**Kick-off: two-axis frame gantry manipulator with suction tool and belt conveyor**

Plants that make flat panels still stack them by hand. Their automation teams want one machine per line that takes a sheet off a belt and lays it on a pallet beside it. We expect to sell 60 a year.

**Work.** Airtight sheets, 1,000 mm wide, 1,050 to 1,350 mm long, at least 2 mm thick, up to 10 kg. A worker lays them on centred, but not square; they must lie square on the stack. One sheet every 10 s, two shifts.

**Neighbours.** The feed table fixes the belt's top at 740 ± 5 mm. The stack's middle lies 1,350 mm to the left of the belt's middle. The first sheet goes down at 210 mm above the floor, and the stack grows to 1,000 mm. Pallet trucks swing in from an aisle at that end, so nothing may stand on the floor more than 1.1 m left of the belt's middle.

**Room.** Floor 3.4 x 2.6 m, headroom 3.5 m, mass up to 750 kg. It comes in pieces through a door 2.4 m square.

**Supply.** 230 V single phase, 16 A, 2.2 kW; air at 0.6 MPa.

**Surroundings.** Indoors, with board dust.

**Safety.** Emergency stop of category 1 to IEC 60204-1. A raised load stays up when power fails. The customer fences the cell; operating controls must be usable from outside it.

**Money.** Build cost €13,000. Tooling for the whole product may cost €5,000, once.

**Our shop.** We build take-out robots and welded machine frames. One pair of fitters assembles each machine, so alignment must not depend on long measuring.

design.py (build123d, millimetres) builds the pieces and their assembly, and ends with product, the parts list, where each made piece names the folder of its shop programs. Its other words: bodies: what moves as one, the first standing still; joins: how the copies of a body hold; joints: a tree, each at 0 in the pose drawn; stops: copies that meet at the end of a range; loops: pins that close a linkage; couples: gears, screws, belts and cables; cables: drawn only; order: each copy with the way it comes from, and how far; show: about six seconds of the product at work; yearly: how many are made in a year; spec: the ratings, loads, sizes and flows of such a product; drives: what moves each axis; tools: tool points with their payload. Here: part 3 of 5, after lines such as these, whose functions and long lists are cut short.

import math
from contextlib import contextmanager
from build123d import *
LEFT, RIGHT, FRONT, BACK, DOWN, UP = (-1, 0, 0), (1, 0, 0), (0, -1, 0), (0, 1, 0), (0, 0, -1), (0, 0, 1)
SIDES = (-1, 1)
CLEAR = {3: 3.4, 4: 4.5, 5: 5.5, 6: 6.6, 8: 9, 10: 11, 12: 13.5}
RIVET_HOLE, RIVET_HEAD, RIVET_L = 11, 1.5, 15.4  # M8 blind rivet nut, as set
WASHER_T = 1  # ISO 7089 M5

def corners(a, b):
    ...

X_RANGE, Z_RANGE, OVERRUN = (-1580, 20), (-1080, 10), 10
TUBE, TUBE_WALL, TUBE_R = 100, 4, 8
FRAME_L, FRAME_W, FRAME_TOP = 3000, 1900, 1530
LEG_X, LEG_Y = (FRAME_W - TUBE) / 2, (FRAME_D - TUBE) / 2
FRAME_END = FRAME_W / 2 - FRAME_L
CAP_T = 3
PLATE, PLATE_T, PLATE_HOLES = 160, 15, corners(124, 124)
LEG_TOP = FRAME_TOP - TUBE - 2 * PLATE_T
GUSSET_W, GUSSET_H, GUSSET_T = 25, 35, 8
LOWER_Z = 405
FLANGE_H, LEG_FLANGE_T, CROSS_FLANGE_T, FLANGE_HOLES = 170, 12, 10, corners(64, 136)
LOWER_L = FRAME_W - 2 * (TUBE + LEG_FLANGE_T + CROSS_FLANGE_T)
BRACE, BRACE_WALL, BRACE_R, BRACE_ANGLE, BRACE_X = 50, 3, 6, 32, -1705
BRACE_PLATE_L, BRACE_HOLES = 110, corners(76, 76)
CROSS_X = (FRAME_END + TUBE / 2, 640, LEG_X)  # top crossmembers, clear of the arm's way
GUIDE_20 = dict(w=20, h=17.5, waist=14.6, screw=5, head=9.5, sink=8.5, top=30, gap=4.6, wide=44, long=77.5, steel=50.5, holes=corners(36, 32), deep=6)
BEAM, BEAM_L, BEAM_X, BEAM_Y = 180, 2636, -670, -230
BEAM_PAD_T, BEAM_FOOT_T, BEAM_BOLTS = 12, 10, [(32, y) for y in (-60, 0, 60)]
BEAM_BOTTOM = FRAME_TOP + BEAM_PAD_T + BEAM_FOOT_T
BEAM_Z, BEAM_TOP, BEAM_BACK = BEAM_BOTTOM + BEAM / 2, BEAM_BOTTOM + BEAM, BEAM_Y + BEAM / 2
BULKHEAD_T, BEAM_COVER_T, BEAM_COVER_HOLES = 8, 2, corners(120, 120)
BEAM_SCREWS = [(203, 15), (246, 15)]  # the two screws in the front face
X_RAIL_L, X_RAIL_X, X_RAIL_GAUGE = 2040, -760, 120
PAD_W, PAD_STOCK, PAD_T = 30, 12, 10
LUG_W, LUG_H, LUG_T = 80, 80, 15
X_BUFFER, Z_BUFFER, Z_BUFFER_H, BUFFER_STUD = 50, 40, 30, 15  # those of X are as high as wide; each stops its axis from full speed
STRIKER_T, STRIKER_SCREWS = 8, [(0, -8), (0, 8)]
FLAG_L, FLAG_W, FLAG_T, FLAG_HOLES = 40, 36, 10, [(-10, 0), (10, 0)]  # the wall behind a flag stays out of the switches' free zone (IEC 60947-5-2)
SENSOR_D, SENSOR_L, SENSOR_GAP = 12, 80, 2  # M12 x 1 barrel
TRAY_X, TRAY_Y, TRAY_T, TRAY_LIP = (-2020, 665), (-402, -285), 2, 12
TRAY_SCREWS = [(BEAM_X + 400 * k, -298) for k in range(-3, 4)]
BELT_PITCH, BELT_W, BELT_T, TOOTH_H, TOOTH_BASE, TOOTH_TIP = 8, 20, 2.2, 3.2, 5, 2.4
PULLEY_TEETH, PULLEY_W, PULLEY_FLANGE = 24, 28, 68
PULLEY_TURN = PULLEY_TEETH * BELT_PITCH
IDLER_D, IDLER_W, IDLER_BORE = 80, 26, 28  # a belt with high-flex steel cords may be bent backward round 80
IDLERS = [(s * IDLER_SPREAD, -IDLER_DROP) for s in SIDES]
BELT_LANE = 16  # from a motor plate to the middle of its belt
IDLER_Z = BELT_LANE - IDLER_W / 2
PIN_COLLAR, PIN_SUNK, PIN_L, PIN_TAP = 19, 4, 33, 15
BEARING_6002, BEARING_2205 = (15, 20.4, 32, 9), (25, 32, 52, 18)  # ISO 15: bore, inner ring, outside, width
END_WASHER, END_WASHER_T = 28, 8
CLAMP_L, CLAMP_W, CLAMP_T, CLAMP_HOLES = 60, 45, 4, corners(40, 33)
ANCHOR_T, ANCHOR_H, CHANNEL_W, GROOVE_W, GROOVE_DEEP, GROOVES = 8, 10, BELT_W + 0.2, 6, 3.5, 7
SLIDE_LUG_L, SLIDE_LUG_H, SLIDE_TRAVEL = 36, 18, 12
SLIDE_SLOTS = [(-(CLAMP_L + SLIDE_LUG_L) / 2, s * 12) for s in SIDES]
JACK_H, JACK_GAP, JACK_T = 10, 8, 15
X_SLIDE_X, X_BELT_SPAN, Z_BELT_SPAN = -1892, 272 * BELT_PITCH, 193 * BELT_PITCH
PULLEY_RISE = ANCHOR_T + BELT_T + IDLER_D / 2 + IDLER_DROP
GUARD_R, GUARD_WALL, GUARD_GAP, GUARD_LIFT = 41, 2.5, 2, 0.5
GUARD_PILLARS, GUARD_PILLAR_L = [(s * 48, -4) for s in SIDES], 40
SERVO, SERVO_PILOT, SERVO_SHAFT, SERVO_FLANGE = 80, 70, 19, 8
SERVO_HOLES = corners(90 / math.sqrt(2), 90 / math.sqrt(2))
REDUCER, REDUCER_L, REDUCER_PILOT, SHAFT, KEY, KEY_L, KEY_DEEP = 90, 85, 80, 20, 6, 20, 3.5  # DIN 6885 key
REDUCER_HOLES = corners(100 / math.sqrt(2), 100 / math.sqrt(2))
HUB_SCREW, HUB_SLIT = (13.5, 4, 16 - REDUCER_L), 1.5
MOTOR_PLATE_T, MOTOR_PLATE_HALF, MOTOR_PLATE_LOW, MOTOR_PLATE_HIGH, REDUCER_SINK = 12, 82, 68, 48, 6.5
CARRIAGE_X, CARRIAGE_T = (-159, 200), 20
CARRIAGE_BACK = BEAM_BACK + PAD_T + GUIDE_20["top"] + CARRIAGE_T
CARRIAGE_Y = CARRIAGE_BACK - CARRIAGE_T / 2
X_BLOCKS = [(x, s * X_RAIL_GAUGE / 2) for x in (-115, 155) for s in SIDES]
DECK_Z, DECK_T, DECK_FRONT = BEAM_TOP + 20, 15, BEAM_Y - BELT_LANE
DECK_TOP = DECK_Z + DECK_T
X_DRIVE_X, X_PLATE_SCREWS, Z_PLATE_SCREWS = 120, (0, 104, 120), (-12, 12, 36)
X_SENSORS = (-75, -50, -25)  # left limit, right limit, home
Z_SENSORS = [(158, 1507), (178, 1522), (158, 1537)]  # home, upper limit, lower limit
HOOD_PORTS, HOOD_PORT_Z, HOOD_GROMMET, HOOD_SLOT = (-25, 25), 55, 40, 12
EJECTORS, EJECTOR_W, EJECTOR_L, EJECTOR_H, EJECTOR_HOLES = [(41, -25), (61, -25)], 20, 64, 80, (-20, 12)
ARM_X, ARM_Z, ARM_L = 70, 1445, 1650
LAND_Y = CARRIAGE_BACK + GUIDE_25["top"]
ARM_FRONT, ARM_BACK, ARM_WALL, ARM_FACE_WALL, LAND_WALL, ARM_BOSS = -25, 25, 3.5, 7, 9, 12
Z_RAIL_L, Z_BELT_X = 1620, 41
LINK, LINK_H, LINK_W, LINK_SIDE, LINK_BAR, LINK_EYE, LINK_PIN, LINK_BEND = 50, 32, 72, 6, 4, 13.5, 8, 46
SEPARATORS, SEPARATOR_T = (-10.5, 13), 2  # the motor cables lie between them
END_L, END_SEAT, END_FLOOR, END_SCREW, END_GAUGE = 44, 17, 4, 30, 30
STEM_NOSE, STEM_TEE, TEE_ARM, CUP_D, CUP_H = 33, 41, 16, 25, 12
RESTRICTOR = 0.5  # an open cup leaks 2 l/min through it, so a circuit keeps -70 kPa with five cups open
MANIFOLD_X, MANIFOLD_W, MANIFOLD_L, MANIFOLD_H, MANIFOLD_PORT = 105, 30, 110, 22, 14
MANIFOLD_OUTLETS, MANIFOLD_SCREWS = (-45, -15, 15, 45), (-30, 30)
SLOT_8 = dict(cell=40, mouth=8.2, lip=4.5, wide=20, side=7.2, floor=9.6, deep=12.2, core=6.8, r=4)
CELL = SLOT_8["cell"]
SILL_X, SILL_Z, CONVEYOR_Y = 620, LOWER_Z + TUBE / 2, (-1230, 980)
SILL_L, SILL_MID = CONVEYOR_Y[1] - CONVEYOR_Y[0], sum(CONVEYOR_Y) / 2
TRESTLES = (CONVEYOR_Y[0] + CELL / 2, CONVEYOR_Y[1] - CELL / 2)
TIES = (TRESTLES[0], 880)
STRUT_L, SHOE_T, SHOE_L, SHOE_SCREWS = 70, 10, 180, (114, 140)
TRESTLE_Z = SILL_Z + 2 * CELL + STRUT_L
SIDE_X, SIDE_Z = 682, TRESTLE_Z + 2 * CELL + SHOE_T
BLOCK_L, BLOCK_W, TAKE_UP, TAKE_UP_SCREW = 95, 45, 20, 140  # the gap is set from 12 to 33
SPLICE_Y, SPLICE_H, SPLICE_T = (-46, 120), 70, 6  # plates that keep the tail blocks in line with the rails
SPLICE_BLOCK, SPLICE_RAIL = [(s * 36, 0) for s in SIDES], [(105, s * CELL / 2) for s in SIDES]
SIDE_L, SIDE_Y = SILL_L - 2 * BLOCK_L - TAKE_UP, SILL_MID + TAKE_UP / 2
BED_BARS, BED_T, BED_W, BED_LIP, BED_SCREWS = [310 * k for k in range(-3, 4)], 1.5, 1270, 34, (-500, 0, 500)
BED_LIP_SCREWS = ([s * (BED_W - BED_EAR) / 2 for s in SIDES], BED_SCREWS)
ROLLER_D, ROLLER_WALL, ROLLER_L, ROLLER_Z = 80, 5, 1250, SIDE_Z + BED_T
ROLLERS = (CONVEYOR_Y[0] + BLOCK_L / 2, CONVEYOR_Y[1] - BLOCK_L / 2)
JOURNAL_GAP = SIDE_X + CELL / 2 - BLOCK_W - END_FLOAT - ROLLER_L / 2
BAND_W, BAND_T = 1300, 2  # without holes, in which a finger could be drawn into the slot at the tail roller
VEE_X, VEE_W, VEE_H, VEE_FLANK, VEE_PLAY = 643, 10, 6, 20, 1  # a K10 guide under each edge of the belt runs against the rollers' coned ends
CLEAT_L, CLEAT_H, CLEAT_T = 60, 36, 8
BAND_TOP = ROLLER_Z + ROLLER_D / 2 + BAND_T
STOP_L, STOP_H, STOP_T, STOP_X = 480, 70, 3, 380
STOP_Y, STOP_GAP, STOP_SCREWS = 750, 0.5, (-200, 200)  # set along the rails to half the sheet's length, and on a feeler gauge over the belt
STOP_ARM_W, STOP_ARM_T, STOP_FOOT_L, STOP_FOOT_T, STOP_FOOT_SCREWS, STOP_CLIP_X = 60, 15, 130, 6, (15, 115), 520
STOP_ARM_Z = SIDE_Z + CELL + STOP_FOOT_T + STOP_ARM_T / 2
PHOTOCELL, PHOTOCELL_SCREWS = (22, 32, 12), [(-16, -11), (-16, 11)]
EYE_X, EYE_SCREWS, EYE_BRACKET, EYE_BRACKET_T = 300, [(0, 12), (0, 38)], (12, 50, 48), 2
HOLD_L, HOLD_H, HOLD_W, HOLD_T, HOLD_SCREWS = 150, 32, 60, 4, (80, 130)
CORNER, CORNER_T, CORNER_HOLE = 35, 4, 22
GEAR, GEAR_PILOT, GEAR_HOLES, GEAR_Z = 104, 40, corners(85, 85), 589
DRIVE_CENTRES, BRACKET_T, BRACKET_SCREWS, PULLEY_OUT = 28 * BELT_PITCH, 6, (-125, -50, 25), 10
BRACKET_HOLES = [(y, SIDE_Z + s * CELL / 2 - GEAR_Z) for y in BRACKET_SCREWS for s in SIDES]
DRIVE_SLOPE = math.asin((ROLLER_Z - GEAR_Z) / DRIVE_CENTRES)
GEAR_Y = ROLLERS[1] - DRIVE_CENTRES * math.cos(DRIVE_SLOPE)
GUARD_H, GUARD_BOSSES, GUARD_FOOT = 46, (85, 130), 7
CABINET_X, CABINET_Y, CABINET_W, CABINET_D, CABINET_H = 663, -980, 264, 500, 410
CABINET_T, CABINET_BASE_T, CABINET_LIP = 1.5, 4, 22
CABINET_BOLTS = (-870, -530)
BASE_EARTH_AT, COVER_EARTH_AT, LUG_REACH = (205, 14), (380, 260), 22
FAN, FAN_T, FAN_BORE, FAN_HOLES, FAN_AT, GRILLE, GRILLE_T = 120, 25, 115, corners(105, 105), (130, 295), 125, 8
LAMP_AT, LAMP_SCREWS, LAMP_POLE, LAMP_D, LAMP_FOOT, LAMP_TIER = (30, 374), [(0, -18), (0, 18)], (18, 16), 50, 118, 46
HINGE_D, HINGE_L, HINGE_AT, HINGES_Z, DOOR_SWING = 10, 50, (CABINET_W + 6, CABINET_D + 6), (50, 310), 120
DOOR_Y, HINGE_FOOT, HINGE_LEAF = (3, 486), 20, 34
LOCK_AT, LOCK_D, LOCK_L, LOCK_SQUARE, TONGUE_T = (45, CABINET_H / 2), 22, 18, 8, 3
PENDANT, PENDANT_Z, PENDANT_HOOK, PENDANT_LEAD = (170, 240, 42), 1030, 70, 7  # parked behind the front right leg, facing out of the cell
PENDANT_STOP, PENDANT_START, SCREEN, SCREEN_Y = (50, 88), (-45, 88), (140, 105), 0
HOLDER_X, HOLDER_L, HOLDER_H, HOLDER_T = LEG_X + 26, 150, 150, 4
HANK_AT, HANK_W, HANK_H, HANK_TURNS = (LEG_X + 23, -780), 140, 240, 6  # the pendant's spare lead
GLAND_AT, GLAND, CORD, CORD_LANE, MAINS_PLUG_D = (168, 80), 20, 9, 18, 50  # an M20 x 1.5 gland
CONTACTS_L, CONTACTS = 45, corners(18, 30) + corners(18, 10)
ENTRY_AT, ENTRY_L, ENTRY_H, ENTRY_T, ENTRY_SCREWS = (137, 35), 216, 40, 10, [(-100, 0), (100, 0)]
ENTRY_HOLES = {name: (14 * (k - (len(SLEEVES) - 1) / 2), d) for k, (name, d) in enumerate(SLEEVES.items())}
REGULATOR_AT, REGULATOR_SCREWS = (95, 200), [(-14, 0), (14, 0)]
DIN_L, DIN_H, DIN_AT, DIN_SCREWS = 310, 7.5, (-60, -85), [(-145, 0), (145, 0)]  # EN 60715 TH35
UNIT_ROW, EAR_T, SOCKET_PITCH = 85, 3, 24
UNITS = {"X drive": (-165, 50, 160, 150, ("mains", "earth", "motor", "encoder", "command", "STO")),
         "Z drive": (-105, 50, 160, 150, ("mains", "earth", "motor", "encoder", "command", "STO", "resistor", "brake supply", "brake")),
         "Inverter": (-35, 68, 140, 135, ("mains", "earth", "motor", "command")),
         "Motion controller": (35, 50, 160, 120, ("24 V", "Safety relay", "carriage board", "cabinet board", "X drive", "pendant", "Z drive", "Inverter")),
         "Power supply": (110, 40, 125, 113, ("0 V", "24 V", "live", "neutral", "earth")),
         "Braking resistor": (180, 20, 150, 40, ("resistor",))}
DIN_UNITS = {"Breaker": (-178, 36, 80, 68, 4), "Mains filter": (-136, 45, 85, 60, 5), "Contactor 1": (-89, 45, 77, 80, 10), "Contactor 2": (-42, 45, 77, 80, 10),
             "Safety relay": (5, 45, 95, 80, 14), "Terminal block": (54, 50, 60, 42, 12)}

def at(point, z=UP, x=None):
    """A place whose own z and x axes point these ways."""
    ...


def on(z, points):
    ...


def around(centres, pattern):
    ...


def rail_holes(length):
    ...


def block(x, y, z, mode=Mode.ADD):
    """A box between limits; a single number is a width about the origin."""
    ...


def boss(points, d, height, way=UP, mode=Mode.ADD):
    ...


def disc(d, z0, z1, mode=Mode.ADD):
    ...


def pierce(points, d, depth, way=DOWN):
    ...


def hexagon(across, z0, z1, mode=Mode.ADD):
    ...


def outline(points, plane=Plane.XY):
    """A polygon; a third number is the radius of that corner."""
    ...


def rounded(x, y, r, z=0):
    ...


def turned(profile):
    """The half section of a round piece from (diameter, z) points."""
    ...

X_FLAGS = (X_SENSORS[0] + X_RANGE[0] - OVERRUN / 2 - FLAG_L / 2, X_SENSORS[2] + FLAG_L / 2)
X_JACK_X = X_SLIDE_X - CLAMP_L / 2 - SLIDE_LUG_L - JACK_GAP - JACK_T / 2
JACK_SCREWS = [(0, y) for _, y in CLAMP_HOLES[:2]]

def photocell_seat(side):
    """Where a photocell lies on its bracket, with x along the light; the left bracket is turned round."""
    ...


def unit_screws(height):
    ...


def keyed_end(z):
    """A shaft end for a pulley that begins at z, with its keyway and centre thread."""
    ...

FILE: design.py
def make_conveyor_belt():
    """The front roller's axis is x."""
    run, r, tip = ROLLERS[1] - ROLLERS[0], ROLLER_D / 2, VEE_W / 2 - VEE_H * math.tan(math.radians(VEE_FLANK))
    with BuildPart() as belt:
        with BuildSketch(Plane.YZ.offset(-BAND_W / 2)):
            with Locations((run / 2, 0)):
                SlotCenterToCenter(run, 2 * (r + BAND_T))
                SlotCenterToCenter(run, 2 * r, mode=Mode.SUBTRACT)
        extrude(amount=BAND_W)
        for x in (-VEE_X, VEE_X):
            for y, s in ((0, 1), (run, -1)):
                guide = outline([(x + k * half, s * z) for k, half, z in ((-1, VEE_W / 2, r), (-1, tip, r - VEE_H), (1, tip, r - VEE_H), (1, VEE_W / 2, r))], Plane.XZ.offset(-y))
                extrude(guide, amount=run, dir=(0, s, 0))
                revolve(guide, Axis((0, y, 0), RIGHT), 180)
    return belt.part


def make_gearmotor():
    with BuildPart() as motor:
        extrude(rounded(GEAR, GEAR, 8), amount=-72)
        disc(GEAR - 12, -200, -72)
        with PolarLocations(GEAR / 2 - 5, 20):  # cooling fins
            block(8, 3, (-190, -72))
        disc(GEAR - 2, -240, -190)  # fan cowl
        block(56, (40, 85), (-170, -100))  # terminal box
        disc(GEAR_PILOT, 0, 3)
        disc(25.1, -50, 3, Mode.SUBTRACT)
        disc(70, -35, -15, Mode.SUBTRACT)
        pierce(on(0, GEAR_HOLES), 8, 14)
    return motor.part


def make_gearmotor_output():
    with BuildPart() as shaft:
        disc(25, -49.9, PULLEY_OUT)
        disc(69, -34.9, -15.1)
        keyed_end(PULLEY_OUT)
    return shaft.part


def link_sides(x0, x1, pin_at, eye_at):
    """The side plates of a chain link; y points into the bend. Their shoulders meet when the chain is straight, and when it is fully bent."""
    h, lean, middle = LINK_H / 2, LINK_H / 2 * math.tan(math.radians(LINK_BEND / 2)), LINK_W / 2 - LINK_SIDE / 2
    shape = [(x0 + 0.15, -h), (x1 - 0.15, -h), (x1, 0), (x1 - lean, h), (x0 + lean, h), (x0, 0)]
    for s in SIDES:
        out, inward = (0, 0, s), (0, 0, -s)
        extrude(outline(shape, Plane.XY.offset(s * middle)), amount=LINK_SIDE / 2, both=True)
        for x, way in ((pin_at, inward), (eye_at, out)):
            if x is not None:
                split_face = Vector(x, 0, s * middle) + Vector(way) * 0.1
                pierce([split_face], 2 * LINK_EYE + 0.6, LINK_SIDE, -Vector(way))
                boss([split_face], 2 * LINK_EYE, LINK_SIDE / 2 - 0.1, way)
        if pin_at is not None:
            boss([(pin_at, 0, s * (middle - 1))], LINK_PIN, LINK_SIDE / 2 + 0.5, out)
        if eye_at is not None:
            pierce([(eye_at, 0, s * middle)], LINK_PIN + 0.3, LINK_SIDE, out)


def make_chain_link():
    with BuildPart() as link:
        link_sides(0, LINK, 0, LINK)
        for s in SIDES:
            block((LINK / 2 - 9, LINK / 2 + 9), (s * LINK_H / 2, s * (LINK_H / 2 - LINK_BAR)), LINK_W - LINK_SIDE)
        with Locations(*[(LINK / 2, 0, z) for z in SEPARATORS]):
            block(12, LINK_H, SEPARATOR_T)
    return link.part


def make_chain_end(side):
    """The fixed end (-1) has the eyes, the moving end (1) the pins."""
    with BuildPart() as end:
        link_sides(*((0, END_L, 0, None) if side > 0 else (-END_L, 0, None, 0)))
        block((side * 16, side * END_L), (-END_SEAT, END_FLOOR - END_SEAT), LINK_W)
        pierce([(side * END_SCREW, -END_SEAT, s * END_GAUGE / 2) for s in SIDES], CLEAR[4], END_FLOOR, BACK)
    return end.part


# ---------------------------------------------------------------- bought: air and electrics

def make_sensor():
    """The sensing face is z = 0."""
    with BuildPart() as sensor:
        revolve(turned([(0, 0), (SENSOR_D - 1, 0), (SENSOR_D, 0.5), (SENSOR_D, SENSOR_L - 10), (9, SENSOR_L - 9), (7, SENSOR_L), (0, SENSOR_L)]), Axis.Z)
    return sensor.part


def make_photocell():
    """It lies on its side; the lens looks along x from the origin."""
    depth, height, t = PHOTOCELL
    with BuildPart() as cell:
        extrude(rounded((-depth, 0), height, 2), amount=t)
        block((-0.5, 0), height / 2, (2, t - 2), Mode.SUBTRACT)
        pierce(on(t, PHOTOCELL_SCREWS), CLEAR[3], t)
    return cell.part


def make_cup_stem():
    """A sprung plunger in an M10 x 1 body, with a flow restrictor and a push-in tee on top; the body's hexagon seats on z = 0."""
    coils = [(d, -25 + 2 * k + z) for k in range(6) for d, z in ((6.5, 0), (8.5, 1))]
    with BuildPart() as stem:  # plunger, spring and body are drawn as one
        revolve(turned([(0, -STEM_NOSE), (8.8, -STEM_NOSE), (8.8, -25.5), *coils, (6.5, -13), (10, -13), (10, 22), (6, 22), (6, STEM_TEE), (0, STEM_TEE)]), Axis.Z)
        hexagon(14, 0, 5)
        hexagon(10, 22, 32)
        block(13, 13, (STEM_TEE - 7, STEM_TEE + 7))
        boss([(0, -TEE_ARM, STEM_TEE)], 11, 2 * TEE_ARM, BACK)
        pierce([(0, -TEE_ARM, STEM_TEE)], 6.2, 2 * TEE_ARM, BACK)
        disc(2.5, -STEM_NOSE, STEM_TEE, Mode.SUBTRACT)
        disc(4, 26, 28)
        disc(RESTRICTOR, 26, 28, Mode.SUBTRACT)
        disc(5, -STEM_NOSE, 6 - STEM_NOSE, Mode.SUBTRACT)
    return stem.part


def make_suction_cup():
    with BuildPart() as cup:
        revolve(turned([(2.2, 4.5), (5, 4.5), (5, 0), (8.5, 0), (8.5, -7), (CUP_D, 0.6 - CUP_H), (CUP_D, -CUP_H), (CUP_D - 2, -CUP_H), (8, 2.2 - CUP_H), (2.2, 2.2 - CUP_H)]), Axis.Z)
    return cup.part


def make_port_plug(tube):
    with BuildPart() as plug:
        disc(tube + 0.2, -10, 0)
        disc(tube + 2, 0, 8)
    return plug.part


def make_manifold():
    """The inlet faces -x, four outlets +x and the fifth +y."""
    x, y = MANIFOLD_W / 2, MANIFOLD_L / 2
    with BuildPart() as manifold:
        extrude(rounded(MANIFOLD_W, MANIFOLD_L, 3), amount=MANIFOLD_H)
        for ports, way, d in (([(-x, 0)], LEFT, 8.2), ([(x, v) for v in MANIFOLD_OUTLETS], RIGHT, 6.2), ([(7, y)], BACK, 6.2)):
            boss(on(MANIFOLD_PORT, ports), d + 5, 6, way)
            pierce([Vector(p) + Vector(way) * 6 for p in on(MANIFOLD_PORT, ports)], d, {LEFT: 29, RIGHT: 15, BACK: MANIFOLD_L + 2}[way], -Vector(way))
        pierce([(0, v, MANIFOLD_H) for v in MANIFOLD_SCREWS], CLEAR[4], MANIFOLD_H)
    return manifold.part


def make_ejector():
    """Stacking type: the supply passes through from side to side, the vacuum port is on top."""
    with BuildPart() as ejector:
        block(EJECTOR_W, EJECTOR_L, (0, EJECTOR_H - 14))
        for y in (-22, 22):  # supply valve and blow-off valve
            block(EJECTOR_W - 4, (y - 8, y + 8), (0, EJECTOR_H - 4))
        disc(14, 0, EJECTOR_H)
        disc(8.2, EJECTOR_H - 14, EJECTOR_H, Mode.SUBTRACT)
        pierce([(EJECTOR_W / 2, 0, HOOD_PORT_Z)], 10.2, EJECTOR_W, LEFT)
        pierce([(0, y, 0) for y in EJECTOR_HOLES], 4, 10, UP)
    return ejector.part


def make_regulator():
    """Its back is z = 0 and y is up: knob, body with gauge and pressure switch, filter bowl."""
    with BuildPart() as unit:
        block(46, 40, (0, 52))
        boss([(0, 20, 28)], 30, 45, BACK)
        boss([(0, -20, 28)], 38, 70, FRONT)
        boss([(0, -90, 28)], 10, 12, FRONT)
        disc(38, 52, 68)
        boss([(-40, 0, 28)], 18, 80, RIGHT)
        block((-45, -23), (-40, -14), (5, 35))
        block((-30, -15), (-22, -12), (5, 20))
        pierce([(40, 0, 28)], 10.2, 80, LEFT)
        pierce(on(0, REGULATOR_SCREWS), 4, 10, UP)
    return unit.part


def unit_sockets(name):
    _, w, h, _, sockets = UNITS[name]
    return {what: (SIDES[k % 2] * w / 5, SOCKET_PITCH * (k // 2 + 1) - h / 2) for k, what in enumerate(sockets)}


def make_panel_unit(name):
    """A drive, inverter, controller, supply or resistor in book form: back plate with two ears, finned case, label field and plug sockets."""
    _, w, h, d, _ = UNITS[name]
    with BuildPart() as unit:
        block(w, h + 26, (0, EAR_T))
        block(w, h, (0, d))
        with Locations(*[(w / 2, 0, z) for z in range(10, d // 2, 8)]):
            block(8, h, 4, Mode.SUBTRACT)
        block(w - 12, (h / 2 - 26, h / 2 - 10), (d - 1, d), Mode.SUBTRACT)
        with Locations(*unit_sockets(name).values()):
            block(0.3 * w, SOCKET_PITCH - 6, (d - 2, d), Mode.SUBTRACT)
        pierce(on(EAR_T, unit_screws(h)), CLEAR[4], EAR_T)
    return unit.part


def make_din_rail():
    half = [(13.5, 0), (13.5, DIN_H - 1), (17.5, DIN_H - 1), (17.5, DIN_H), (12.5, DIN_H), (12.5, 1)]
    with BuildPart() as rail:
        extrude(outline(half + [(-y, z) for y, z in half[::-1]], Plane.YZ), amount=DIN_L / 2, both=True)
        pierce(on(1, DIN_SCREWS), CLEAR[4], 1)
    return rail.part


def din_terminals(name):
    """The main terminals are 0 to 3 and 8 to 11, the others are for control or earth; of each four, the first two are on the left and the odd ones above."""
    _, w, h, d, count = DIN_UNITS[name]
    return [p for across in (w / 2, w / 6) for p in on(d - 18, corners(across, h - 14)) + on(d, corners(across, 22))][:count]


def make_din_unit(name):
    """Switchgear that clips on the rail, whose face is z = 0."""
    _, w, h, d, _ = DIN_UNITS[name]
    with BuildPart() as unit:
        block(w, h, (-4, d - 18))
        block(w, min(45, h - 26), (0, d))
        block(w, 35, (-1, 0), Mode.SUBTRACT)
        block(w, 34, (-4, 0), Mode.SUBTRACT)
        for s in SIDES:  # frees the two latches
            block(w, (s * 18.7, s * 20.5), (-4, 12), Mode.SUBTRACT)
        pierce(din_terminals(name), 6, 4)
        block(w / 2, 10, (d, d + 4))
    return unit.part


def make_control_head(kind):
    """The outer part of a 22 mm panel device; the panel's face is z = 0."""
    profiles = {"stop": [(29.5, 0), (29.5, 11), (20, 11), (20, 20), (40, 20), (40, 33), (30, 39), (0, 39)],
                "isolator": [(48, 0), (48, 5), (29, 5), (29, 12), (0, 12)],
                "start": [(29.5, 0), (29.5, 11), (24, 11), (24, 10), (0, 10)],
                "socket": [(29.5, 0), (29.5, 6), (26, 8), (0, 8)]}
    with BuildPart() as head:
        revolve(turned([(0, -13), (22, -13), (22, 0), *profiles[kind]]), Axis.Z)
        if kind == "isolator":
            block(10, 34, (12, 25))
        if kind == "socket":
            disc(16, -2, 8, Mode.SUBTRACT)
    return head.part


def make_contact_block(count=4):
    with BuildPart() as contacts:
        disc(29, -14, 0)
        block(36, 42, (-CONTACTS_L, -14))
        disc(22, -13, 0, Mode.SUBTRACT)
        pierce(on(-CONTACTS_L, CONTACTS[:count]), 5.5, 3, UP)
    return contacts.part


def make_pendant():
    """Its back is z = 0 and y is up."""
    w, h, t = PENDANT
    with BuildPart() as pendant:  # its inside is left undrawn
        extrude(rounded(w, h, 18), amount=t)
        fillet(pendant.edges().group_by(Axis.Z)[-1], 5)
        with Locations((0, SCREEN_Y)):
            block(*SCREEN, (t - 1, t), Mode.SUBTRACT)
        with Locations((0, -85)), GridLocations(24, 20, 6, 2):  # jog keys
            block(18, 14, (t, t + 1))
        block(60, (PENDANT_HOOK, PENDANT_HOOK + 6), (-HOLDER_T - 5, 0))
        block(60, (PENDANT_HOOK - 20, PENDANT_HOOK), (-HOLDER_T - 5, -HOLDER_T - 0.2))
        boss([(0, -h / 2, t / 2)], 14, 25, FRONT)  # bend relief
        pierce([(0, -h / 2, t / 2)], PENDANT_LEAD, 25, FRONT)
        pierce(on(t, [PENDANT_STOP, PENDANT_START]), 22, 13)
    return pendant.part


def make_pendant_plug():
    """Its coupling ring seats on z = 0."""
    with BuildPart() as plug:
        revolve(turned([(0, -8), (16, -8), (16, 0), (22, 0), (22, 12), (18, 14), (18, 34), (11, 42), (PENDANT_LEAD, 42), (PENDANT_LEAD, 30), (0, 30)]), Axis.Z)
    return plug.part


def make_hinge_pin():
    """The lower half of a lift-off hinge: its foot lies on the cabinet's rear wall, and a horn stops the door."""
    half = HINGE_L / 2
    with BuildPart() as pin:
        disc(HINGE_D, 0, half)
        disc(6, half, half + 18)
        chamfer(pin.edges().sort_by(Axis.Z)[-1], 1)
        block((-HINGE_FOOT, 0), (CABINET_D - HINGE_AT[1], 0), (0, half))
        with Locations(Rot(0, 0, DOOR_SWING - 90)):
            block((0, 12), (0, 4), (0, half))
            block((HINGE_D / 2 + 0.5, 12), (0, 4), (half, half + 12))
    return pin.part


def make_hinge_socket():
    half = HINGE_L / 2
    with BuildPart() as eye:
        disc(HINGE_D, half, HINGE_L)
        block((CABINET_W + CABINET_T - HINGE_AT[0], 0), (-HINGE_LEAF, 0), (half, HINGE_L))
        disc(6.2, half, half + 19, Mode.SUBTRACT)
    return eye.part


def make_door_lock():
    """The housing of a quarter-turn lock; the door's face is z = 0."""
    with BuildPart() as housing:
        revolve(turned([(14.1, -LOCK_L), (LOCK_D, -LOCK_L), (LOCK_D, 0), (28, 0), (28, 2), (24, 4), (17.2, 4), (17.2, -8), (14.1, -8)]), Axis.Z)
    return housing.part


def make_lock_insert():
    with BuildPart() as insert:
        disc(14, -LOCK_L - 0.1, -8)
        disc(17, -8, -4)
        block(LOCK_SQUARE, LOCK_SQUARE, (0.2 - LOCK_L - TONGUE_T, 3))
        disc(5, -LOCK_L - TONGUE_T, -9, Mode.SUBTRACT)
    return insert.part


def make_lock_tongue():
    """Cranked, so that its tip lies behind the cabinet's lip."""
    low, lip = -LOCK_L - 0.1 - TONGUE_T, -2 * CABINET_T
    with BuildPart() as tongue:
        extrude(outline([(10, low), (10, low + TONGUE_T), (-18, low + TONGUE_T), (-18, lip, 3), (-35, lip), (-35, lip - TONGUE_T), (-18 - TONGUE_T, lip - TONGUE_T), (-18 - TONGUE_T, low, 3)], Plane.XZ), amount=9, both=True)
        block(LOCK_SQUARE, LOCK_SQUARE, (low, 0), Mode.SUBTRACT)
    return tongue.part


def make_cable_gland():
    with BuildPart() as gland:
        revolve(turned([(0, -8), (GLAND, -8), (GLAND, 0), (24, 0), (24, 23), (17, 27), (0, 27)]), Axis.Z)
        hexagon(25, 1, 6.5)
        hexagon(25, 10, 21)
        disc(CORD, -8, 27, Mode.SUBTRACT)
    return gland.part


def make_gland_nut():
    with BuildPart() as nut:
        hexagon(26, -6, 0)
        disc(GLAND, -6, 0, Mode.SUBTRACT)
    return nut.part

def make_mains_plug():
    """IEC 60309, 16 A, two poles and earth; the cord enters at z = 0."""
    with BuildPart() as plug:
        revolve(turned([(0, 20), (CORD, 20), (CORD, 0), (24, 0), (30, 22), (MAINS_PLUG_D, 45), (MAINS_PLUG_D, 85), (43.5, 85), (43.5, 122), (38, 122), (38, 86), (0, 86)]), Axis.Z)
        with PolarLocations(8.75, 3):
            disc(5, 86, 120)
    return plug.part


def make_cable_entry():
    with BuildPart() as plate:
        extrude(rounded(ENTRY_L, ENTRY_H, 6), amount=ENTRY_T)
        for x, d in ENTRY_HOLES.values():  # each sleeve grips and seals its cable
            boss([(x, 0, 0)], d + 5, ENTRY_T + 6)
            pierce([(x, 0, 0)], d + 0.2, ENTRY_T + 6, UP)
        pierce(on(ENTRY_T, ENTRY_SCREWS), 4, ENTRY_T)
    return plate.part


def make_fan():
    with BuildPart() as fan:  # its rotor is drawn as one with its frame
        extrude(rounded(FAN, FAN, 6), amount=FAN_T)
        disc(FAN_BORE, 0, FAN_T, Mode.SUBTRACT)
        disc(42, 0, FAN_T - 2)
        block(FAN - 2, 5, (0, 3))
        block(5, FAN - 2, (0, 3))
        with Locations((0, 0, 13)), PolarLocations(36, 7):
            Box(38, 24, 1.5, rotation=(35, 0, 0))
        pierce(on(FAN_T, FAN_HOLES), 4, FAN_T)
    return fan.part


def make_fan_grille():
    with BuildPart() as grille:
        extrude(rounded(GRILLE, GRILLE, 6), amount=GRILLE_T)
        chamfer(grille.edges().group_by(Axis.Z)[-1], 2)
        with BuildSketch():
            for r in range(56, 14, -8):
                Circle(r)
                Circle(r - 4.5, mode=Mode.SUBTRACT)
            for angle in (45, -45):
                Rectangle(GRILLE, 5, rotation=angle, mode=Mode.SUBTRACT)
        extrude(amount=GRILLE_T, mode=Mode.SUBTRACT)
        pierce(on(GRILLE_T, FAN_HOLES), CLEAR[4], GRILLE_T)
    return grille.part


def make_lamp_stand():
    """The tower light's folding wall base, pole and socket; the wall is z = 0 and y is up."""
    x, z = LAMP_POLE
    with BuildPart() as stand:
        disc(62, 0, 2 * z)
        chamfer(stand.edges().sort_by(Axis.Z)[-1], 4)
        hexagon(17, 2 * z, 2 * z + 6)
        boss([(x, 0, z)], 18, LAMP_FOOT, BACK)
        with Locations(at((x, LAMP_FOOT - 32, z), BACK)):
            Cone(10, LAMP_D / 2, 16)
        boss([(x, LAMP_FOOT - 24, z)], LAMP_D, 24, BACK)
        pierce(on(0, LAMP_SCREWS), 4, 10, UP)
        disc(11.8, -4, 0)  # bush for its leads
        disc(8, -4, 12, Mode.SUBTRACT)
    return stand.part


def make_lamp_tier():
    ribs = [(LAMP_D - 0.8 * (k % 2), 3 + 4 * k) for k in range(11)]
    with BuildPart() as tier:
        revolve(turned([(LAMP_D - 6, 0), (LAMP_D, 0), *ribs, (LAMP_D - 2, LAMP_TIER), (0, LAMP_TIER), (0, LAMP_TIER - 2), (LAMP_D - 6, LAMP_TIER - 2)]), Axis.Z)
    return tier.part


# ---------------------------------------------------------------- putting it together

PLACES, BODIES, JOINS, JOINTS, COUPLES, LOOPS, CABLES = {}, {"frame": []}, [], [], [], [], []
BENCHES, EARTHS = [dict(body="frame", steps=[])], {}
SCREW_KINDS = {"Cap": "ISO4762", "Button": "ISO7380", "Countersunk": "ISO10642"}


def numbers(vector):
    return [round(v, 4) + 0 for v in Vector(vector)]


def toward(frame, way=UP):
    """A direction of this frame, in the product's."""
    return (frame * Pos(*way)).position - frame.position


def spots(frame, points, way=UP, x=None):
    return [frame * at(p, way, x) for p in points]


def new(name, places, body=None):
    """Adds copies of a piece to a body, and gives their names."""
    known = PLACES.setdefault(name, [])
    names = [f"{name}-{len(known) + k + 1}" for k in range(len(places))]
    known += [p if isinstance(p, Location) else Pos(*p) for p in places]
    BODIES.setdefault(body or BENCHES[-1]["body"], []).extend(names)
    return names


def put(names, way=None, travel=0, **how):
    BENCHES[-1]["steps"].append({"put": names, **({"from": numbers(way), "travel": travel} if travel else {}), **how})
    return names


def fit(name, places, travel=0, way=None, body=None, **how):
    """Copies come along their own z axis, unless another way is given; those that come the same way are one step."""
    names, steps = new(name, places, body), {}
    for copy, place in zip(names, PLACES[name][-len(names):]):
        steps.setdefault(tuple(numbers(toward(place) if way is None else way)), []).append(copy)
    for along, together in steps.items():
        put(together, along, travel, **how)
    return names


def screws(kind, size, length, places, body=None, detour=None):
    """A detour is the way round to the screws' axis, where that is shut in."""
    name = f"{kind} screw M{size}x{length}"
    if detour:
        return fit(name, places, body=body, path=[numbers(toward(places[0]) * (length + 120)), list(detour)])
    return fit(name, places, length + 2, body=body)


def join(how, names, others):
    JOINS.extend([a, b, how] for a, b in zip(names, others * len(names) if len(others) == 1 else others))
    return names


@contextmanager
def bench(group, way=None, travel=0, body=None, **how):
    """What is fitted inside is built aside, and then goes in as one."""
    BENCHES.append(dict(body=body or BENCHES[-1]["body"], steps=[]))
    yield
    steps = BENCHES.pop()["steps"]
    BENCHES[-1]["steps"].append({"group": group, "steps": steps})
    put([f"@{group}"], way, travel, **how)


def hinge(name, parent, frame, **words):
    JOINTS.append({"name": name, "type": "hinge", "on": parent, "moves": name, "at": numbers(frame.position), "axis": numbers(toward(frame)), **words})


def slot_nuts(series, places, way, travel):
    """Hammer nuts under these places on a profile's face; x runs along the slot."""
    return fit("Hammer nut M6" if series is SLOT_8 else "Hammer nut M5", [p * Pos(0, 0, -series["lip"]) for p in places], travel, way)


def bearing(size, place, inner_body, outer_body):
    rings = new(f"Bearing {size} inner ring", [place], inner_body), new(f"Bearing {size} outer ring", [place], outer_body)
    put(rings[0] + rings[1], toward(place, DOWN), 100)
    return rings


def keyed_pulley(frame, body):
    """The frame's origin is the pulley's middle."""
    fit("Key", [frame * Pos(SHAFT / 2 - KEY_DEEP, 0, 0)], 10, toward(frame, RIGHT), body)
    pulley = fit("Pulley", [frame], PULLEY_W + 2, body=body)
    fit("End washer", [frame * Pos(0, 0, PULLEY_W / 2)], 10, body=body)
    screws("Countersunk", 8, 20, [frame * Pos(0, 0, PULLEY_W / 2 + END_WASHER_T)], body)
    return pulley


def screws_on_washers(length, places):
    fit("Washer M5", places, 10)
    screws("Cap", 5, length, [p * Pos(0, 0, WASHER_T) for p in places])


def dowel_pair(places, travel, carrier):
    """A round dowel locates; a diamond pin, with its lands across the line between the two, clocks."""
    for name, place in zip(("Dowel", "Diamond pin"), places):
        join("press", fit(name, [place], travel), carrier)


def rivet_nuts(places, tube):
    join("stake", fit("Rivet nut", places, 20), tube)


def earth_point(name, place, metal):
    """A weld stud, masked for coating, with lug, toothed washer and nut; the mouth of the lug's barrel is noted."""
    join("weld", fit("Earth stud", [place], 20), metal)
    for z, piece in enumerate(("Earth lug", "Toothed lock washer", "Earth nut"), 1):
        fit(piece, [place * Pos(0, 0, z)], 20)
    EARTHS[name] = place * at((LUG_REACH - 2, 0, 4.2), RIGHT)


def cable_clips(places, carrier):
    join("glue", fit("Cable clip", places, 20), carrier)


# Portals

for y in (-LEG_Y, LEG_Y):
    end = "front" if y < 0 else "rear"
    for s, side in zip(SIDES, ("left", "right")):
        x = s * LEG_X
        with bench(f"{end} {side} leg", UP, 100 * bool(PLACES)):
            leg = fit("Leg", [at((x, y, PLATE_T), RIGHT, UP)])
            join("weld", fit("Foot plate", [(x, y, 0)], 20, DOWN), leg)
            join("weld", fit("Foot gusset", [at((x + k * TUBE / 2, y + k * GUSSET_T / 2, PLATE_T), (0, -k, 0), (k, 0, 0)) for k in SIDES], 100), leg)
            join("weld", fit("Leg head", [(x, y, LEG_TOP)], 20), leg)
            join("weld", fit("Leg flange", [at((x - s * TUBE / 2, y, LOWER_Z), (-s, 0, 0))], 50), leg)
            if s < 0:
                brace = join("weld", fit("Brace", [at((BRACE_X, y, LEG_TOP), FRONT) * Rot(0, 0, -BRACE_ANGLE)], 50, LEFT), leg)
                join("weld", fit("Brace plate", [(BRACE_X, y, LEG_TOP)], 20), brace)
            elif y > 0:
                cable_clips([at((x, y + TUBE / 2, z), BACK) for z in (200, 750, 1250)], leg)
            else:
                holder = join("weld", fit("Pendant holder", [at((HOLDER_X, y + TUBE / 2, PENDANT_Z + PENDANT_HOOK), RIGHT)], 20, BACK), leg)
    flanges = [at((s * (LOWER_L / 2 + CROSS_FLANGE_T), y, LOWER_Z), (-s, 0, 0)) for s in SIDES]
    with bench(f"{end} crossmember", (0, y / LEG_Y, 0), 200):
        member = fit("Lower crossmember", [(0, y, LOWER_Z)])
        for flange in flanges:
            join("weld", fit("Cross flange", [flange], 20, toward(flange, DOWN)), member)
        rivet_nuts([(s * (SILL_X + CELL / 2 + x), y, SILL_Z) for s in SIDES for x in HOLD_SCREWS], member)
    screws("Cap", 10, 20, [p for flange in flanges for p in spots(flange, on(CROSS_FLANGE_T, FLANGE_HOLES))])

# Conveyor

GEAR_FACE = at((SIDE_X + CELL / 2, GEAR_Y, GEAR_Z), RIGHT)
GEAR_SHAFT = GEAR_FACE * Rot(0, 0, math.degrees(DRIVE_SLOPE))
HOLD_DOWNS = [at((s * (SILL_X + CELL / 2), k * LEG_Y, SILL_Z + RIVET_HEAD), UP, (s, 0, 0)) for s in SIDES for k in SIDES]
HOLD_SLOTS = [p * at((0, 0, CELL / 2 - RIVET_HEAD), RIGHT) for p in HOLD_DOWNS]
STOP_ARMS = [Pos(0, STOP_Y + STOP_T, STOP_ARM_Z) * at((0, 0, -s * STOP_ARM_T / 2), (0, 0, s), (s, 0, 0)) for s in SIDES]
STOP_FEET = [Pos(s * SIDE_X, STOP_Y + STOP_T, SIDE_Z + CELL) for s in SIDES]
STOP_CLIPS = [at((s * STOP_CLIP_X, STOP_Y + STOP_T + STOP_ARM_W / 2, STOP_ARM_Z + STOP_ARM_T / 2), UP, BACK) for s in SIDES]
EYE_BRACKETS = [at((s * EYE_X, STOP_Y + STOP_T + EYE_BRACKET[1] / 2, STOP_ARM_Z + STOP_ARM_T / 2), UP, (s, 0, 0)) for s in SIDES]
PHOTOCELLS = [p * photocell_seat(s) for s, p in zip(SIDES, EYE_BRACKETS)]
SPLICES = [at((s * (SIDE_X + CELL / 2), ROLLERS[0], SIDE_Z), (s, 0, 0)) for s in SIDES]
rollers = {}

with bench("conveyor", UP, 1100):
    brackets = [at((s * SILL_X, y + k * CELL / 2, SILL_Z + 2 * CELL), UP, (0, k, 0)) for s in SIDES for y, k in zip(TRESTLES, (1, -1))]
    shoes = [at((s * SIDE_X, y, TRESTLE_Z + CELL), UP, (0, k, 0)) for s in SIDES for y, k in zip(TRESTLES, (1, -1))]
    stop_bolts = [p * at((0, y, 0), UP, BACK) for p in STOP_FEET for y in STOP_FOOT_SCREWS]
    knees = [at((s * (SILL_X - CELL / 2), TRESTLES[0], z), way, (-s, 0, 0)) for z, way in ((SILL_Z + 2 * CELL, UP), (TRESTLE_Z, DOWN)) for s in SIDES]
    bracket_screws = lambda places: [p * q for p in places for q in (Pos(CORNER_HOLE, 0, CORNER_T), at((CORNER_T, 0, CORNER_HOLE), RIGHT))]
    sills = fit("Sill", [at((s * SILL_X, SILL_MID, SILL_Z + CELL), UP, BACK) for s in SIDES])
    slot_nuts(SLOT_8, HOLD_SLOTS + [p * Pos(CORNER_HOLE, 0, 0) for p in brackets], BACK, SILL_L)
    with bench("front tie", UP, 100):
        fit("Sill tie", [(0, TIES[0], SILL_Z + CELL)])
        slot_nuts(SLOT_8, [p * Pos(CORNER_HOLE, 0, 0) for p in knees[:2]], RIGHT, 2 * SILL_X)
    fit("Sill tie", [(0, TIES[1], SILL_Z + CELL)], 100)
    screws("Button", 8, 60, [at((s * (SILL_X + CELL / 2), y, SILL_Z + CELL + k * CELL / 2), (s, 0, 0)) for s in SIDES for y in TIES for k in SIDES])
    for y, way in zip(CONVEYOR_Y, (FRONT, BACK)):
        join("press", fit("Profile cap", [at((s * SILL_X, y, SILL_Z + CELL), way) for s in SIDES], 15), sills)
    fit("Strut", [at((s * SILL_X, y, SILL_Z + 2 * CELL), RIGHT, UP) for s in SIDES for y in TRESTLES], 20, UP)
    slot_nuts(SLOT_8, [p * at((0, 0, CORNER_HOLE), RIGHT, UP) for p in brackets + knees], UP, STRUT_L)
    fit("Corner bracket", brackets + knees[:2], 80)
    screws("Cap", 6, 14, bracket_screws(brackets + knees[:2]))
    fit("Trestle bar", [(0, y, TRESTLE_Z + CELL / 2) for y in TRESTLES], 20)
    slot_nuts(SLOT_8, [p * Pos(CORNER_HOLE, 0, 0) for p in knees[2:]], RIGHT, 2 * SIDE_X)
    fit("Corner bracket", knees[2:], 80, FRONT)
    screws("Cap", 6, 14, bracket_screws(knees[2:]))
    screws("Button", 8, 60, [(s * SILL_X, y, TRESTLE_Z + CELL) for s in SIDES for y in TRESTLES])
    fit("Shoe", shoes, 20)
    fit("Washer M8", [p * at((0, 0, -CELL), DOWN) for p in shoes], 160)
    screws("Cap", 8, 50, [p * at((0, 0, -CELL - 2), DOWN) for p in shoes])

    with bench("conveyor bed", UP, 100):
        lips = [at((x, SIDE_Y + s * (BED_BARS[-1] + CELL / 2), SIDE_Z + CELL / 2), (0, s, 0)) for s, places in zip(SIDES, BED_LIP_SCREWS) for x in places]
        bar_ends = lambda bars: [at((s * (SIDE_X + CELL / 2), SIDE_Y + y, SIDE_Z + CELL / 2), (s, 0, 0)) for y in bars for s in SIDES]
        hangers, splice_bolts = spots(GEAR_FACE, on(0, BRACKET_HOLES)), [p for splice in SPLICES for p in spots(splice, on(0, SPLICE_RAIL))]
        fit("Bed bar", [(0, SIDE_Y + y, SIDE_Z + CELL / 2) for y in BED_BARS])
        slot_nuts(SLOT_8, lips, RIGHT, 2 * SIDE_X)
        fit("Slider bed", [(0, SIDE_Y, SIDE_Z + CELL)], 50)
        screws("Button", 6, 12, [p * Pos(0, 0, BED_T) for p in lips])
        fit("Side rail", [at((s * SIDE_X, SIDE_Y, SIDE_Z), UP, BACK) for s in SIDES], 100)
        slot_nuts(SLOT_8, hangers + splice_bolts + stop_bolts + [p * at((x, 0, SHOE_T), DOWN) for p in shoes for x in SHOE_SCREWS], BACK, SIDE_L + 20)
        screws("Button", 8, 60, bar_ends(BED_BARS[:1] + BED_BARS[1::2]))
        fit("Cleat", bar_ends(BED_BARS[2::2]), 20)
        screws("Cap", 8, 70, [p * Pos(0, 0, CLEAT_T) for p in bar_ends(BED_BARS[2::2])])
        for body, y, k in zip(("tail roller", "drive roller"), ROLLERS, SIDES):
            ends = [at((s * ROLLER_L / 2, y, ROLLER_Z), (s, 0, 0), tuple(toward(GEAR_SHAFT, RIGHT))) for s in SIDES]
            with bench(body, (0, k, 0), 100):
                rollers[body] = fit("Roller tube", [at((0, y, ROLLER_Z), RIGHT)], body=body)
                for s, end in zip(SIDES, ends):
                    journal = join("weld", fit("Drive journal" if s == k == 1 else "Journal", [end], 20, body=body), rollers[body])
                    join("press", bearing(2205, end * at((0, 0, JOURNAL_GAP + BEARING_2205[3]), DOWN), body, "frame")[0], journal)
                    fit("Bearing block", [at((s * (SIDE_X + CELL / 2 - BLOCK_W), y, ROLLER_Z), (-s, 0, 0), (0, -s, 0))], 100, (s, 0, 0))
            bolts = [at((s * SIDE_X, y + k * BLOCK_L / 2, SIDE_Z + v * CELL / 2), (0, k, 0)) for s in SIDES for v in SIDES]
            if k < 0:  # these nuts push the tail roller out against the belt
                fit("Take-up nut", [p * at((0, 0, -BLOCK_L), DOWN) for p in bolts], 100, UP)
                fit("Take-up screw", bolts, TAKE_UP_SCREW + 2)
            else:
                screws("Cap", 8, 120, bolts)
            hinge(body, "frame", ends[1])
        fit("Splice plate", SPLICES, 20)
        screws("Button", 6, 20, [p for splice in SPLICES for p in spots(splice, on(SPLICE_T, SPLICE_BLOCK))])
        screws("Button", 6, 16, [p * Pos(0, 0, SPLICE_T) for p in splice_bolts])
        band = fit("Conveyor belt", [(0, ROLLERS[0], ROLLER_Z)], in_place="wound")  # laid round the rollers and spliced there
    screws("Cap", 6, 20, [p * at((x, 0, 0), DOWN) for p in shoes for x in SHOE_SCREWS])

    with bench("conveyor drive", RIGHT, 300):
        put(new("Gearmotor", [GEAR_FACE * Rot(0, 0, -90)]) + new("Gearmotor output", [GEAR_SHAFT], "conveyor"))
        with bench("gearmotor bracket", RIGHT, 50):
            earth_point("conveyor", GEAR_FACE * at((75, 0, 0), DOWN), fit("Gearmotor bracket", [GEAR_FACE]))
        screws("Button", 8, 16, spots(GEAR_FACE, on(BRACKET_T, GEAR_HOLES)))
    screws("Cap", 6, 16, [p * Pos(0, 0, BRACKET_T) for p in hangers])
    lane = GEAR_SHAFT * Pos(0, 0, PULLEY_OUT + PULLEY_W / 2)
    pulleys = keyed_pulley(lane * Pos(DRIVE_CENTRES, 0, 0), "drive roller") + keyed_pulley(lane, "conveyor")
    drive_belt = fit("Drive belt", [lane], in_place="wound")  # slipped over the pulleys while the motor is slid toward the roller
    fit("Belt guard", [GEAR_SHAFT * Pos(0, 0, BRACKET_T)], 60)
    fit("Countersunk screw M5x12", spots(GEAR_SHAFT, [(x, 0, BRACKET_T + GUARD_FOOT) for x in GUARD_BOSSES]), 60)
    hinge("conveyor", "frame", GEAR_SHAFT)
    COUPLES += [{"follows": "drive roller", "drive": "conveyor", "between": pulleys, "belt": drive_belt[0]},
                {"follows": "tail roller", "drive": "drive roller", "between": rollers["tail roller"] + rollers["drive roller"], "belt": band[0]}]

    fit("Stop foot", STOP_FEET, 20)
    fit("Stop arm", STOP_ARMS, 20, UP)
    screws("Cap", 6, 30, [p * Pos(0, 0, STOP_FOOT_T + STOP_ARM_T) for p in stop_bolts])
    fit("Stop plate", [at((s * STOP_X, STOP_Y + (1 + s) * STOP_T / 2, BAND_TOP + STOP_GAP), (0, -s, 0), (s, 0, 0)) for s in SIDES], 20, UP)
    screws("Button", 5, 12, [at((s * STOP_X + x, STOP_Y, STOP_ARM_Z), FRONT) for s in SIDES for x in STOP_SCREWS])
    fit("Photocell bracket", EYE_BRACKETS, STOP_H)
    screws("Button", 4, 10, [p * Pos(0, y - EYE_BRACKET[1] / 2, EYE_BRACKET_T) for p in EYE_BRACKETS for _, y in EYE_SCREWS])
    fit("Photocell", PHOTOCELLS, STOP_H, UP)
    screws("Button", 3, 16, [p for cell in PHOTOCELLS for p in spots(cell, on(PHOTOCELL[2], PHOTOCELL_SCREWS))])
    cable_clips(STOP_CLIPS, ["Stop arm-1", "Stop arm-2"])
    cable_clips([at((s * STOP_X, CONVEYOR_Y[1], TRESTLE_Z + CELL / 2), BACK, UP) for s in SIDES], ["Trestle bar-2"])

for place in HOLD_DOWNS:
    fit("Hold down", [place], path=[numbers(toward(place, RIGHT) * 10), [0, place.position.Y / 2, 0]])
screws("Cap", 6, 14, [p * Pos(0, 0, HOLD_T) for p in HOLD_SLOTS])
screws("Cap", 8, 25, [p * Pos(x, 0, HOLD_T) for p in HOLD_DOWNS for x in HOLD_SCREWS])

# Top frame

with bench("top frame", UP, 100):
    z = FRAME_TOP - TUBE / 2
    crossmembers = fit("Top crossmember", [at((x, 0, z), UP if x > 0 else DOWN, BACK) for x in CROSS_X], way=UP)
    for s in SIDES:
        member = fit("Long member", [(FRAME_END + CAP_T, s * LEG_Y, z)], 20, (0, s, 0))
        join("weld", crossmembers, member)
        join("weld", fit("Tube cap", [at((FRAME_END + CAP_T, s * LEG_Y, z), LEFT), at((FRAME_W / 2 - CAP_T, s * LEG_Y, z), RIGHT)], 10), member)
        join("weld", fit("Leg pad", [(k * LEG_X, s * LEG_Y, LEG_TOP + PLATE_T) for k in SIDES], 20, DOWN), member)
        join("weld", fit("Brace pad", [(BRACE_X, s * LEG_Y, LEG_TOP + PLATE_T)], 20, DOWN), member)
    pads = [at((x, BEAM_Y, FRAME_TOP), UP, way) for x, way in zip(CROSS_X, (LEFT, RIGHT))]
    join("weld", fit("Beam pad", pads, 20), crossmembers[:2])
    for x, crossmember in zip(CROSS_X[1:], crossmembers[1:]):
        rivet_nuts([(x, y, FRAME_TOP) for y in CABINET_BOLTS], [crossmember])
    earth_point("frame", Pos(CROSS_X[1] - 20, TRAY_Y[0] - 20, FRAME_TOP), crossmembers[1:2])
    cable_clips([(LEG_X, y, FRAME_TOP) for y in (-150, 350, 850)], crossmembers[2:])
    cable_clips([at((FRAME_W / 2, CABINET_BOLTS[1], z), RIGHT, UP), at((*HANK_AT, FRAME_TOP - TUBE), DOWN)], crossmembers[2:])  # for the pendant's lead
screws("Cap", 12, 30, [at(p, DOWN) for p in on(LEG_TOP, around(corners(2 * LEG_X, 2 * LEG_Y), PLATE_HOLES))])
screws("Cap", 10, 25, [at(p, DOWN) for p in on(LEG_TOP, around([(BRACE_X, s * LEG_Y) for s in SIDES], BRACE_HOLES))])


# Beam

def open_belt(axis, frame, span):
    """The frame's origin lies under the middle of the tensioned clamp, and x runs along the belt."""
    far, top = frame * Pos(span, 0, 0), ANCHOR_T + BELT_T
    fit("Tension slide", [frame], 30)
    screws_on_washers(25, spots(frame, on(SLIDE_LUG_H, SLIDE_SLOTS)))
    fit("Belt anchor", [far], 30)
    fit(f"{axis} belt", [frame * Pos(0, 0, ANCHOR_T)], 30)
    fit("Slide clamp", [frame * Pos(0, 0, top)], 30)
    fit("Belt clamp", [far * Pos(0, 0, top)], 30)
    screws("Button", 5, 12, spots(frame, on(top + CLAMP_T, CLAMP_HOLES)))
    screws("Button", 5, 20, spots(far, on(top + CLAMP_T, CLAMP_HOLES)))


def flags(places):
    fit("Flag", places, 80)
    screws("Countersunk", 4, 16, [p for place in places for p in spots(place, on(FLAG_T, FLAG_HOLES))])


def rail_screws(guide, length, places):
    return [p * Pos(x, 0, guide["h"] - guide["sink"]) for p in places for x in rail_holes(length)]


X_STOPS = [CARRIAGE_X[k] + X_RANGE[k] + s * (STRIKER_T + OVERRUN + X_BUFFER) for k, s in enumerate(SIDES)]

with bench("beam", UP, 100):
    beam = fit("Beam", [(BEAM_X, BEAM_Y, BEAM_Z)])
    ends = [at((BEAM_X + s * BEAM_L / 2, BEAM_Y, BEAM_Z), (s, 0, 0)) for s in SIDES]
    lugs = [at((x, BEAM_BACK, BEAM_Z), (-s, 0, 0)) for x, s in zip(X_STOPS, SIDES)]
    seats = [at((X_RAIL_X, BEAM_BACK + PAD_T, BEAM_Z + s * X_RAIL_GAUGE / 2), BACK) for s in SIDES]
    join("weld", fit("Bulkhead", [p * Pos(0, 0, -BULKHEAD_T) for p in ends], 20), beam)
    join("weld", fit("Beam foot", [p * Pos(0, 0, BEAM_PAD_T) for p in pads], 20, DOWN), beam)
    join("weld", fit("Rail pad", [p * Pos(0, 0, -PAD_T) for p in seats], 20), beam)
    join("weld", fit("Buffer lug", [p * Pos(0, 0, -LUG_T) for p in lugs], 20, BACK), beam)
    earth_point("beam", at((CROSS_X[1] - TUBE / 2, BEAM_BACK, BEAM_BOTTOM + 30), BACK), beam)
    fit("Beam cover", ends, 50)
    screws("Button", 4, 10, [p for end in ends for p in spots(end, on(BEAM_COVER_T, BEAM_COVER_HOLES))])
    screws("Cap", 5, 8, [at((x, BEAM_Y - BEAM / 2, BEAM_Z + z), FRONT) for x, z in BEAM_SCREWS])
    fit("X rail", seats, 80)
    screws("Cap", 5, 16, rail_screws(GUIDE_20, X_RAIL_L, seats))
    fit("X block", [at((x, BEAM_BACK + PAD_T, BEAM_Z + z), BACK) for x, z in X_BLOCKS], 900, RIGHT, "carriage")
    fit("X buffer", [p * Pos(CARRIAGE_Y - BEAM_BACK, 0, 0) for p in lugs], 20)
    flags([at((x, BEAM_BACK, BEAM_Z), BACK) for x in X_FLAGS])
    fit("Chain tray", [(BEAM_X, BEAM_Y, BEAM_BOTTOM)], 30, DOWN)
    screws("Cap", 5, 8, [at(p, DOWN) for p in on(BEAM_BOTTOM - TRAY_T, TRAY_SCREWS)])
    open_belt("X", Pos(X_SLIDE_X, BEAM_Y, BEAM_TOP), X_BELT_SPAN)
    jack = Pos(X_JACK_X, BEAM_Y, BEAM_TOP)
    fit("Jack block", [jack], 30)
    screws("Cap", 5, 25, spots(jack, on(SLIDE_LUG_H, JACK_SCREWS)))
    screws("Cap", 8, 40, spots(jack, [(-JACK_T / 2, 0, JACK_H)], LEFT))
screws("Cap", 10, 20, [p for pad in pads for p in spots(pad, on(BEAM_PAD_T + BEAM_FOOT_T, BEAM_BOLTS))])

# Carriage and arm

CARRIAGE = at((0, CARRIAGE_BACK, BEAM_Z), FRONT)
ARM = Pos(ARM_X, 0, ARM_Z)
X_DRIVE = at((X_DRIVE_X, DECK_FRONT, BEAM_TOP + PULLEY_RISE), BACK, LEFT)
Z_DRIVE = at((ARM_X + Z_BELT_X - BELT_LANE, ARM_FRONT - PULLEY_RISE, DECK_TOP + MOTOR_PLATE_HALF), RIGHT, UP)
X_SERVO, Z_SERVO = [drive * Pos(0, 0, -MOTOR_PLATE_T - REDUCER_L) * Rot(0, 0, turn) for drive, turn in ((X_DRIVE, 180), (Z_DRIVE, 0))]
X_SWITCHES = [at((x, BEAM_BACK + FLAG_T + SENSOR_GAP, BEAM_Z), BACK) for x in X_SENSORS]
Z_SWITCHES = [at((x, ARM_FRONT - FLAG_T - SENSOR_GAP, z), FRONT) for x, z in Z_SENSORS]


def idlers(axis, drive):
    fit("Guard pillar", spots(drive, on(0, GUARD_PILLARS)), 10)
    for k, centre in enumerate(spots(drive, on(0, IDLERS))):
        body = f"{axis} idler {k + 1}"
        pin = fit("Idler pin", [centre], 10)
        screws("Countersunk", 8, 20, spots(centre, [(0, 0, -MOTOR_PLATE_T)], DOWN))
        with bench(body, body=body, path=[numbers(toward(centre) * PIN_L)] + [[0, 0, 2 * DECK_T], [200, 0, 0]] * (axis == "Z")):
            idler = fit("Idler", [centre * Pos(0, 0, IDLER_Z)])
            join("press", bearing(6002, centre * Pos(0, 0, IDLER_Z), "carriage", body)[1], idler)
            fit("Idler spacer", [centre * Pos(0, 0, IDLER_Z + BEARING_6002[3])], IDLER_W, body="carriage")
            join("press", bearing(6002, centre * at((0, 0, IDLER_Z + IDLER_W), DOWN), "carriage", body)[1], idler)
        fit("Circlip", [centre * Pos(0, 0, IDLER_Z + IDLER_W)], 10)
        hinge(body, "carriage", centre)
        COUPLES.append({"follows": body, "drive": axis, "between": idler + [f"{axis} belt-1"], "friction": True})


def servo_drive(axis, drive, servo, ratio):
    flange, pulley_body, rotor_body = drive * Pos(0, 0, -MOTOR_PLATE_T), f"{axis} pulley", f"{axis} rotor"
    gears = new(f"{axis} reducer input", [flange], rotor_body) + new(f"{axis} reducer output", [flange], pulley_body)
    put(new(f"{axis} reducer", [flange]) + gears, toward(drive, DOWN), 60)
    screws("Cap", 6, 16, spots(drive, on(-REDUCER_SINK, REDUCER_HOLES)))
    pulley = keyed_pulley(drive * Pos(0, 0, BELT_LANE), pulley_body)
    rotor = join("clamp", new(f"{axis} servo rotor", [servo], rotor_body), gears[:1])
    put(new(f"{axis} servo", [servo]) + rotor, toward(drive, DOWN), 40)
    screws("Cap", 6, 20, spots(servo, on(-SERVO_FLANGE, SERVO_HOLES), DOWN))
    fit("Cap screw M4x12", [flange * at(HUB_SCREW, BACK)], 60, body=rotor_body)
    hinge(pulley_body, "carriage", drive)
    hinge(rotor_body, "carriage", servo)
    # Each belt is one open length, which the pulley walks along or feeds; its straight run and its loop are two pieces
    COUPLES.extend([{"follows": pulley_body, "drive": axis, "ratio": -360 / PULLEY_TURN, "between": pulley + [f"{axis} belt-1"], "belt": f"{axis} belt loop-1"},
                    {"follows": rotor_body, "drive": pulley_body, "ratio": ratio, "between": gears, "unit": True}])


def thread_belt(axis, drive):
    fit(f"{axis} belt loop", [drive * Pos(0, 0, BELT_LANE)], in_place="threaded")
    fit(f"{axis} pulley guard", [drive], path=[[GUARD_PILLAR_L + 1, 0, 0]] * (axis == "Z") + [[0, 0, 200]])
    screws("Button", 5, 10, spots(drive, on(GUARD_PILLAR_L + GUARD_WALL, GUARD_PILLARS)))


BENCHES[0]["body"] = "carriage"
JOINTS += [{"name": "X", "type": "slide", "on": "frame", "moves": "carriage", "at": [0, BEAM_BACK + PAD_T, BEAM_Z], "axis": list(RIGHT), "range": list(X_RANGE)},
           {"name": "Z", "type": "slide", "on": "carriage", "moves": "arm", "at": [ARM_X, LAND_Y, BEAM_Z], "axis": list(UP), "range": list(Z_RANGE)}]
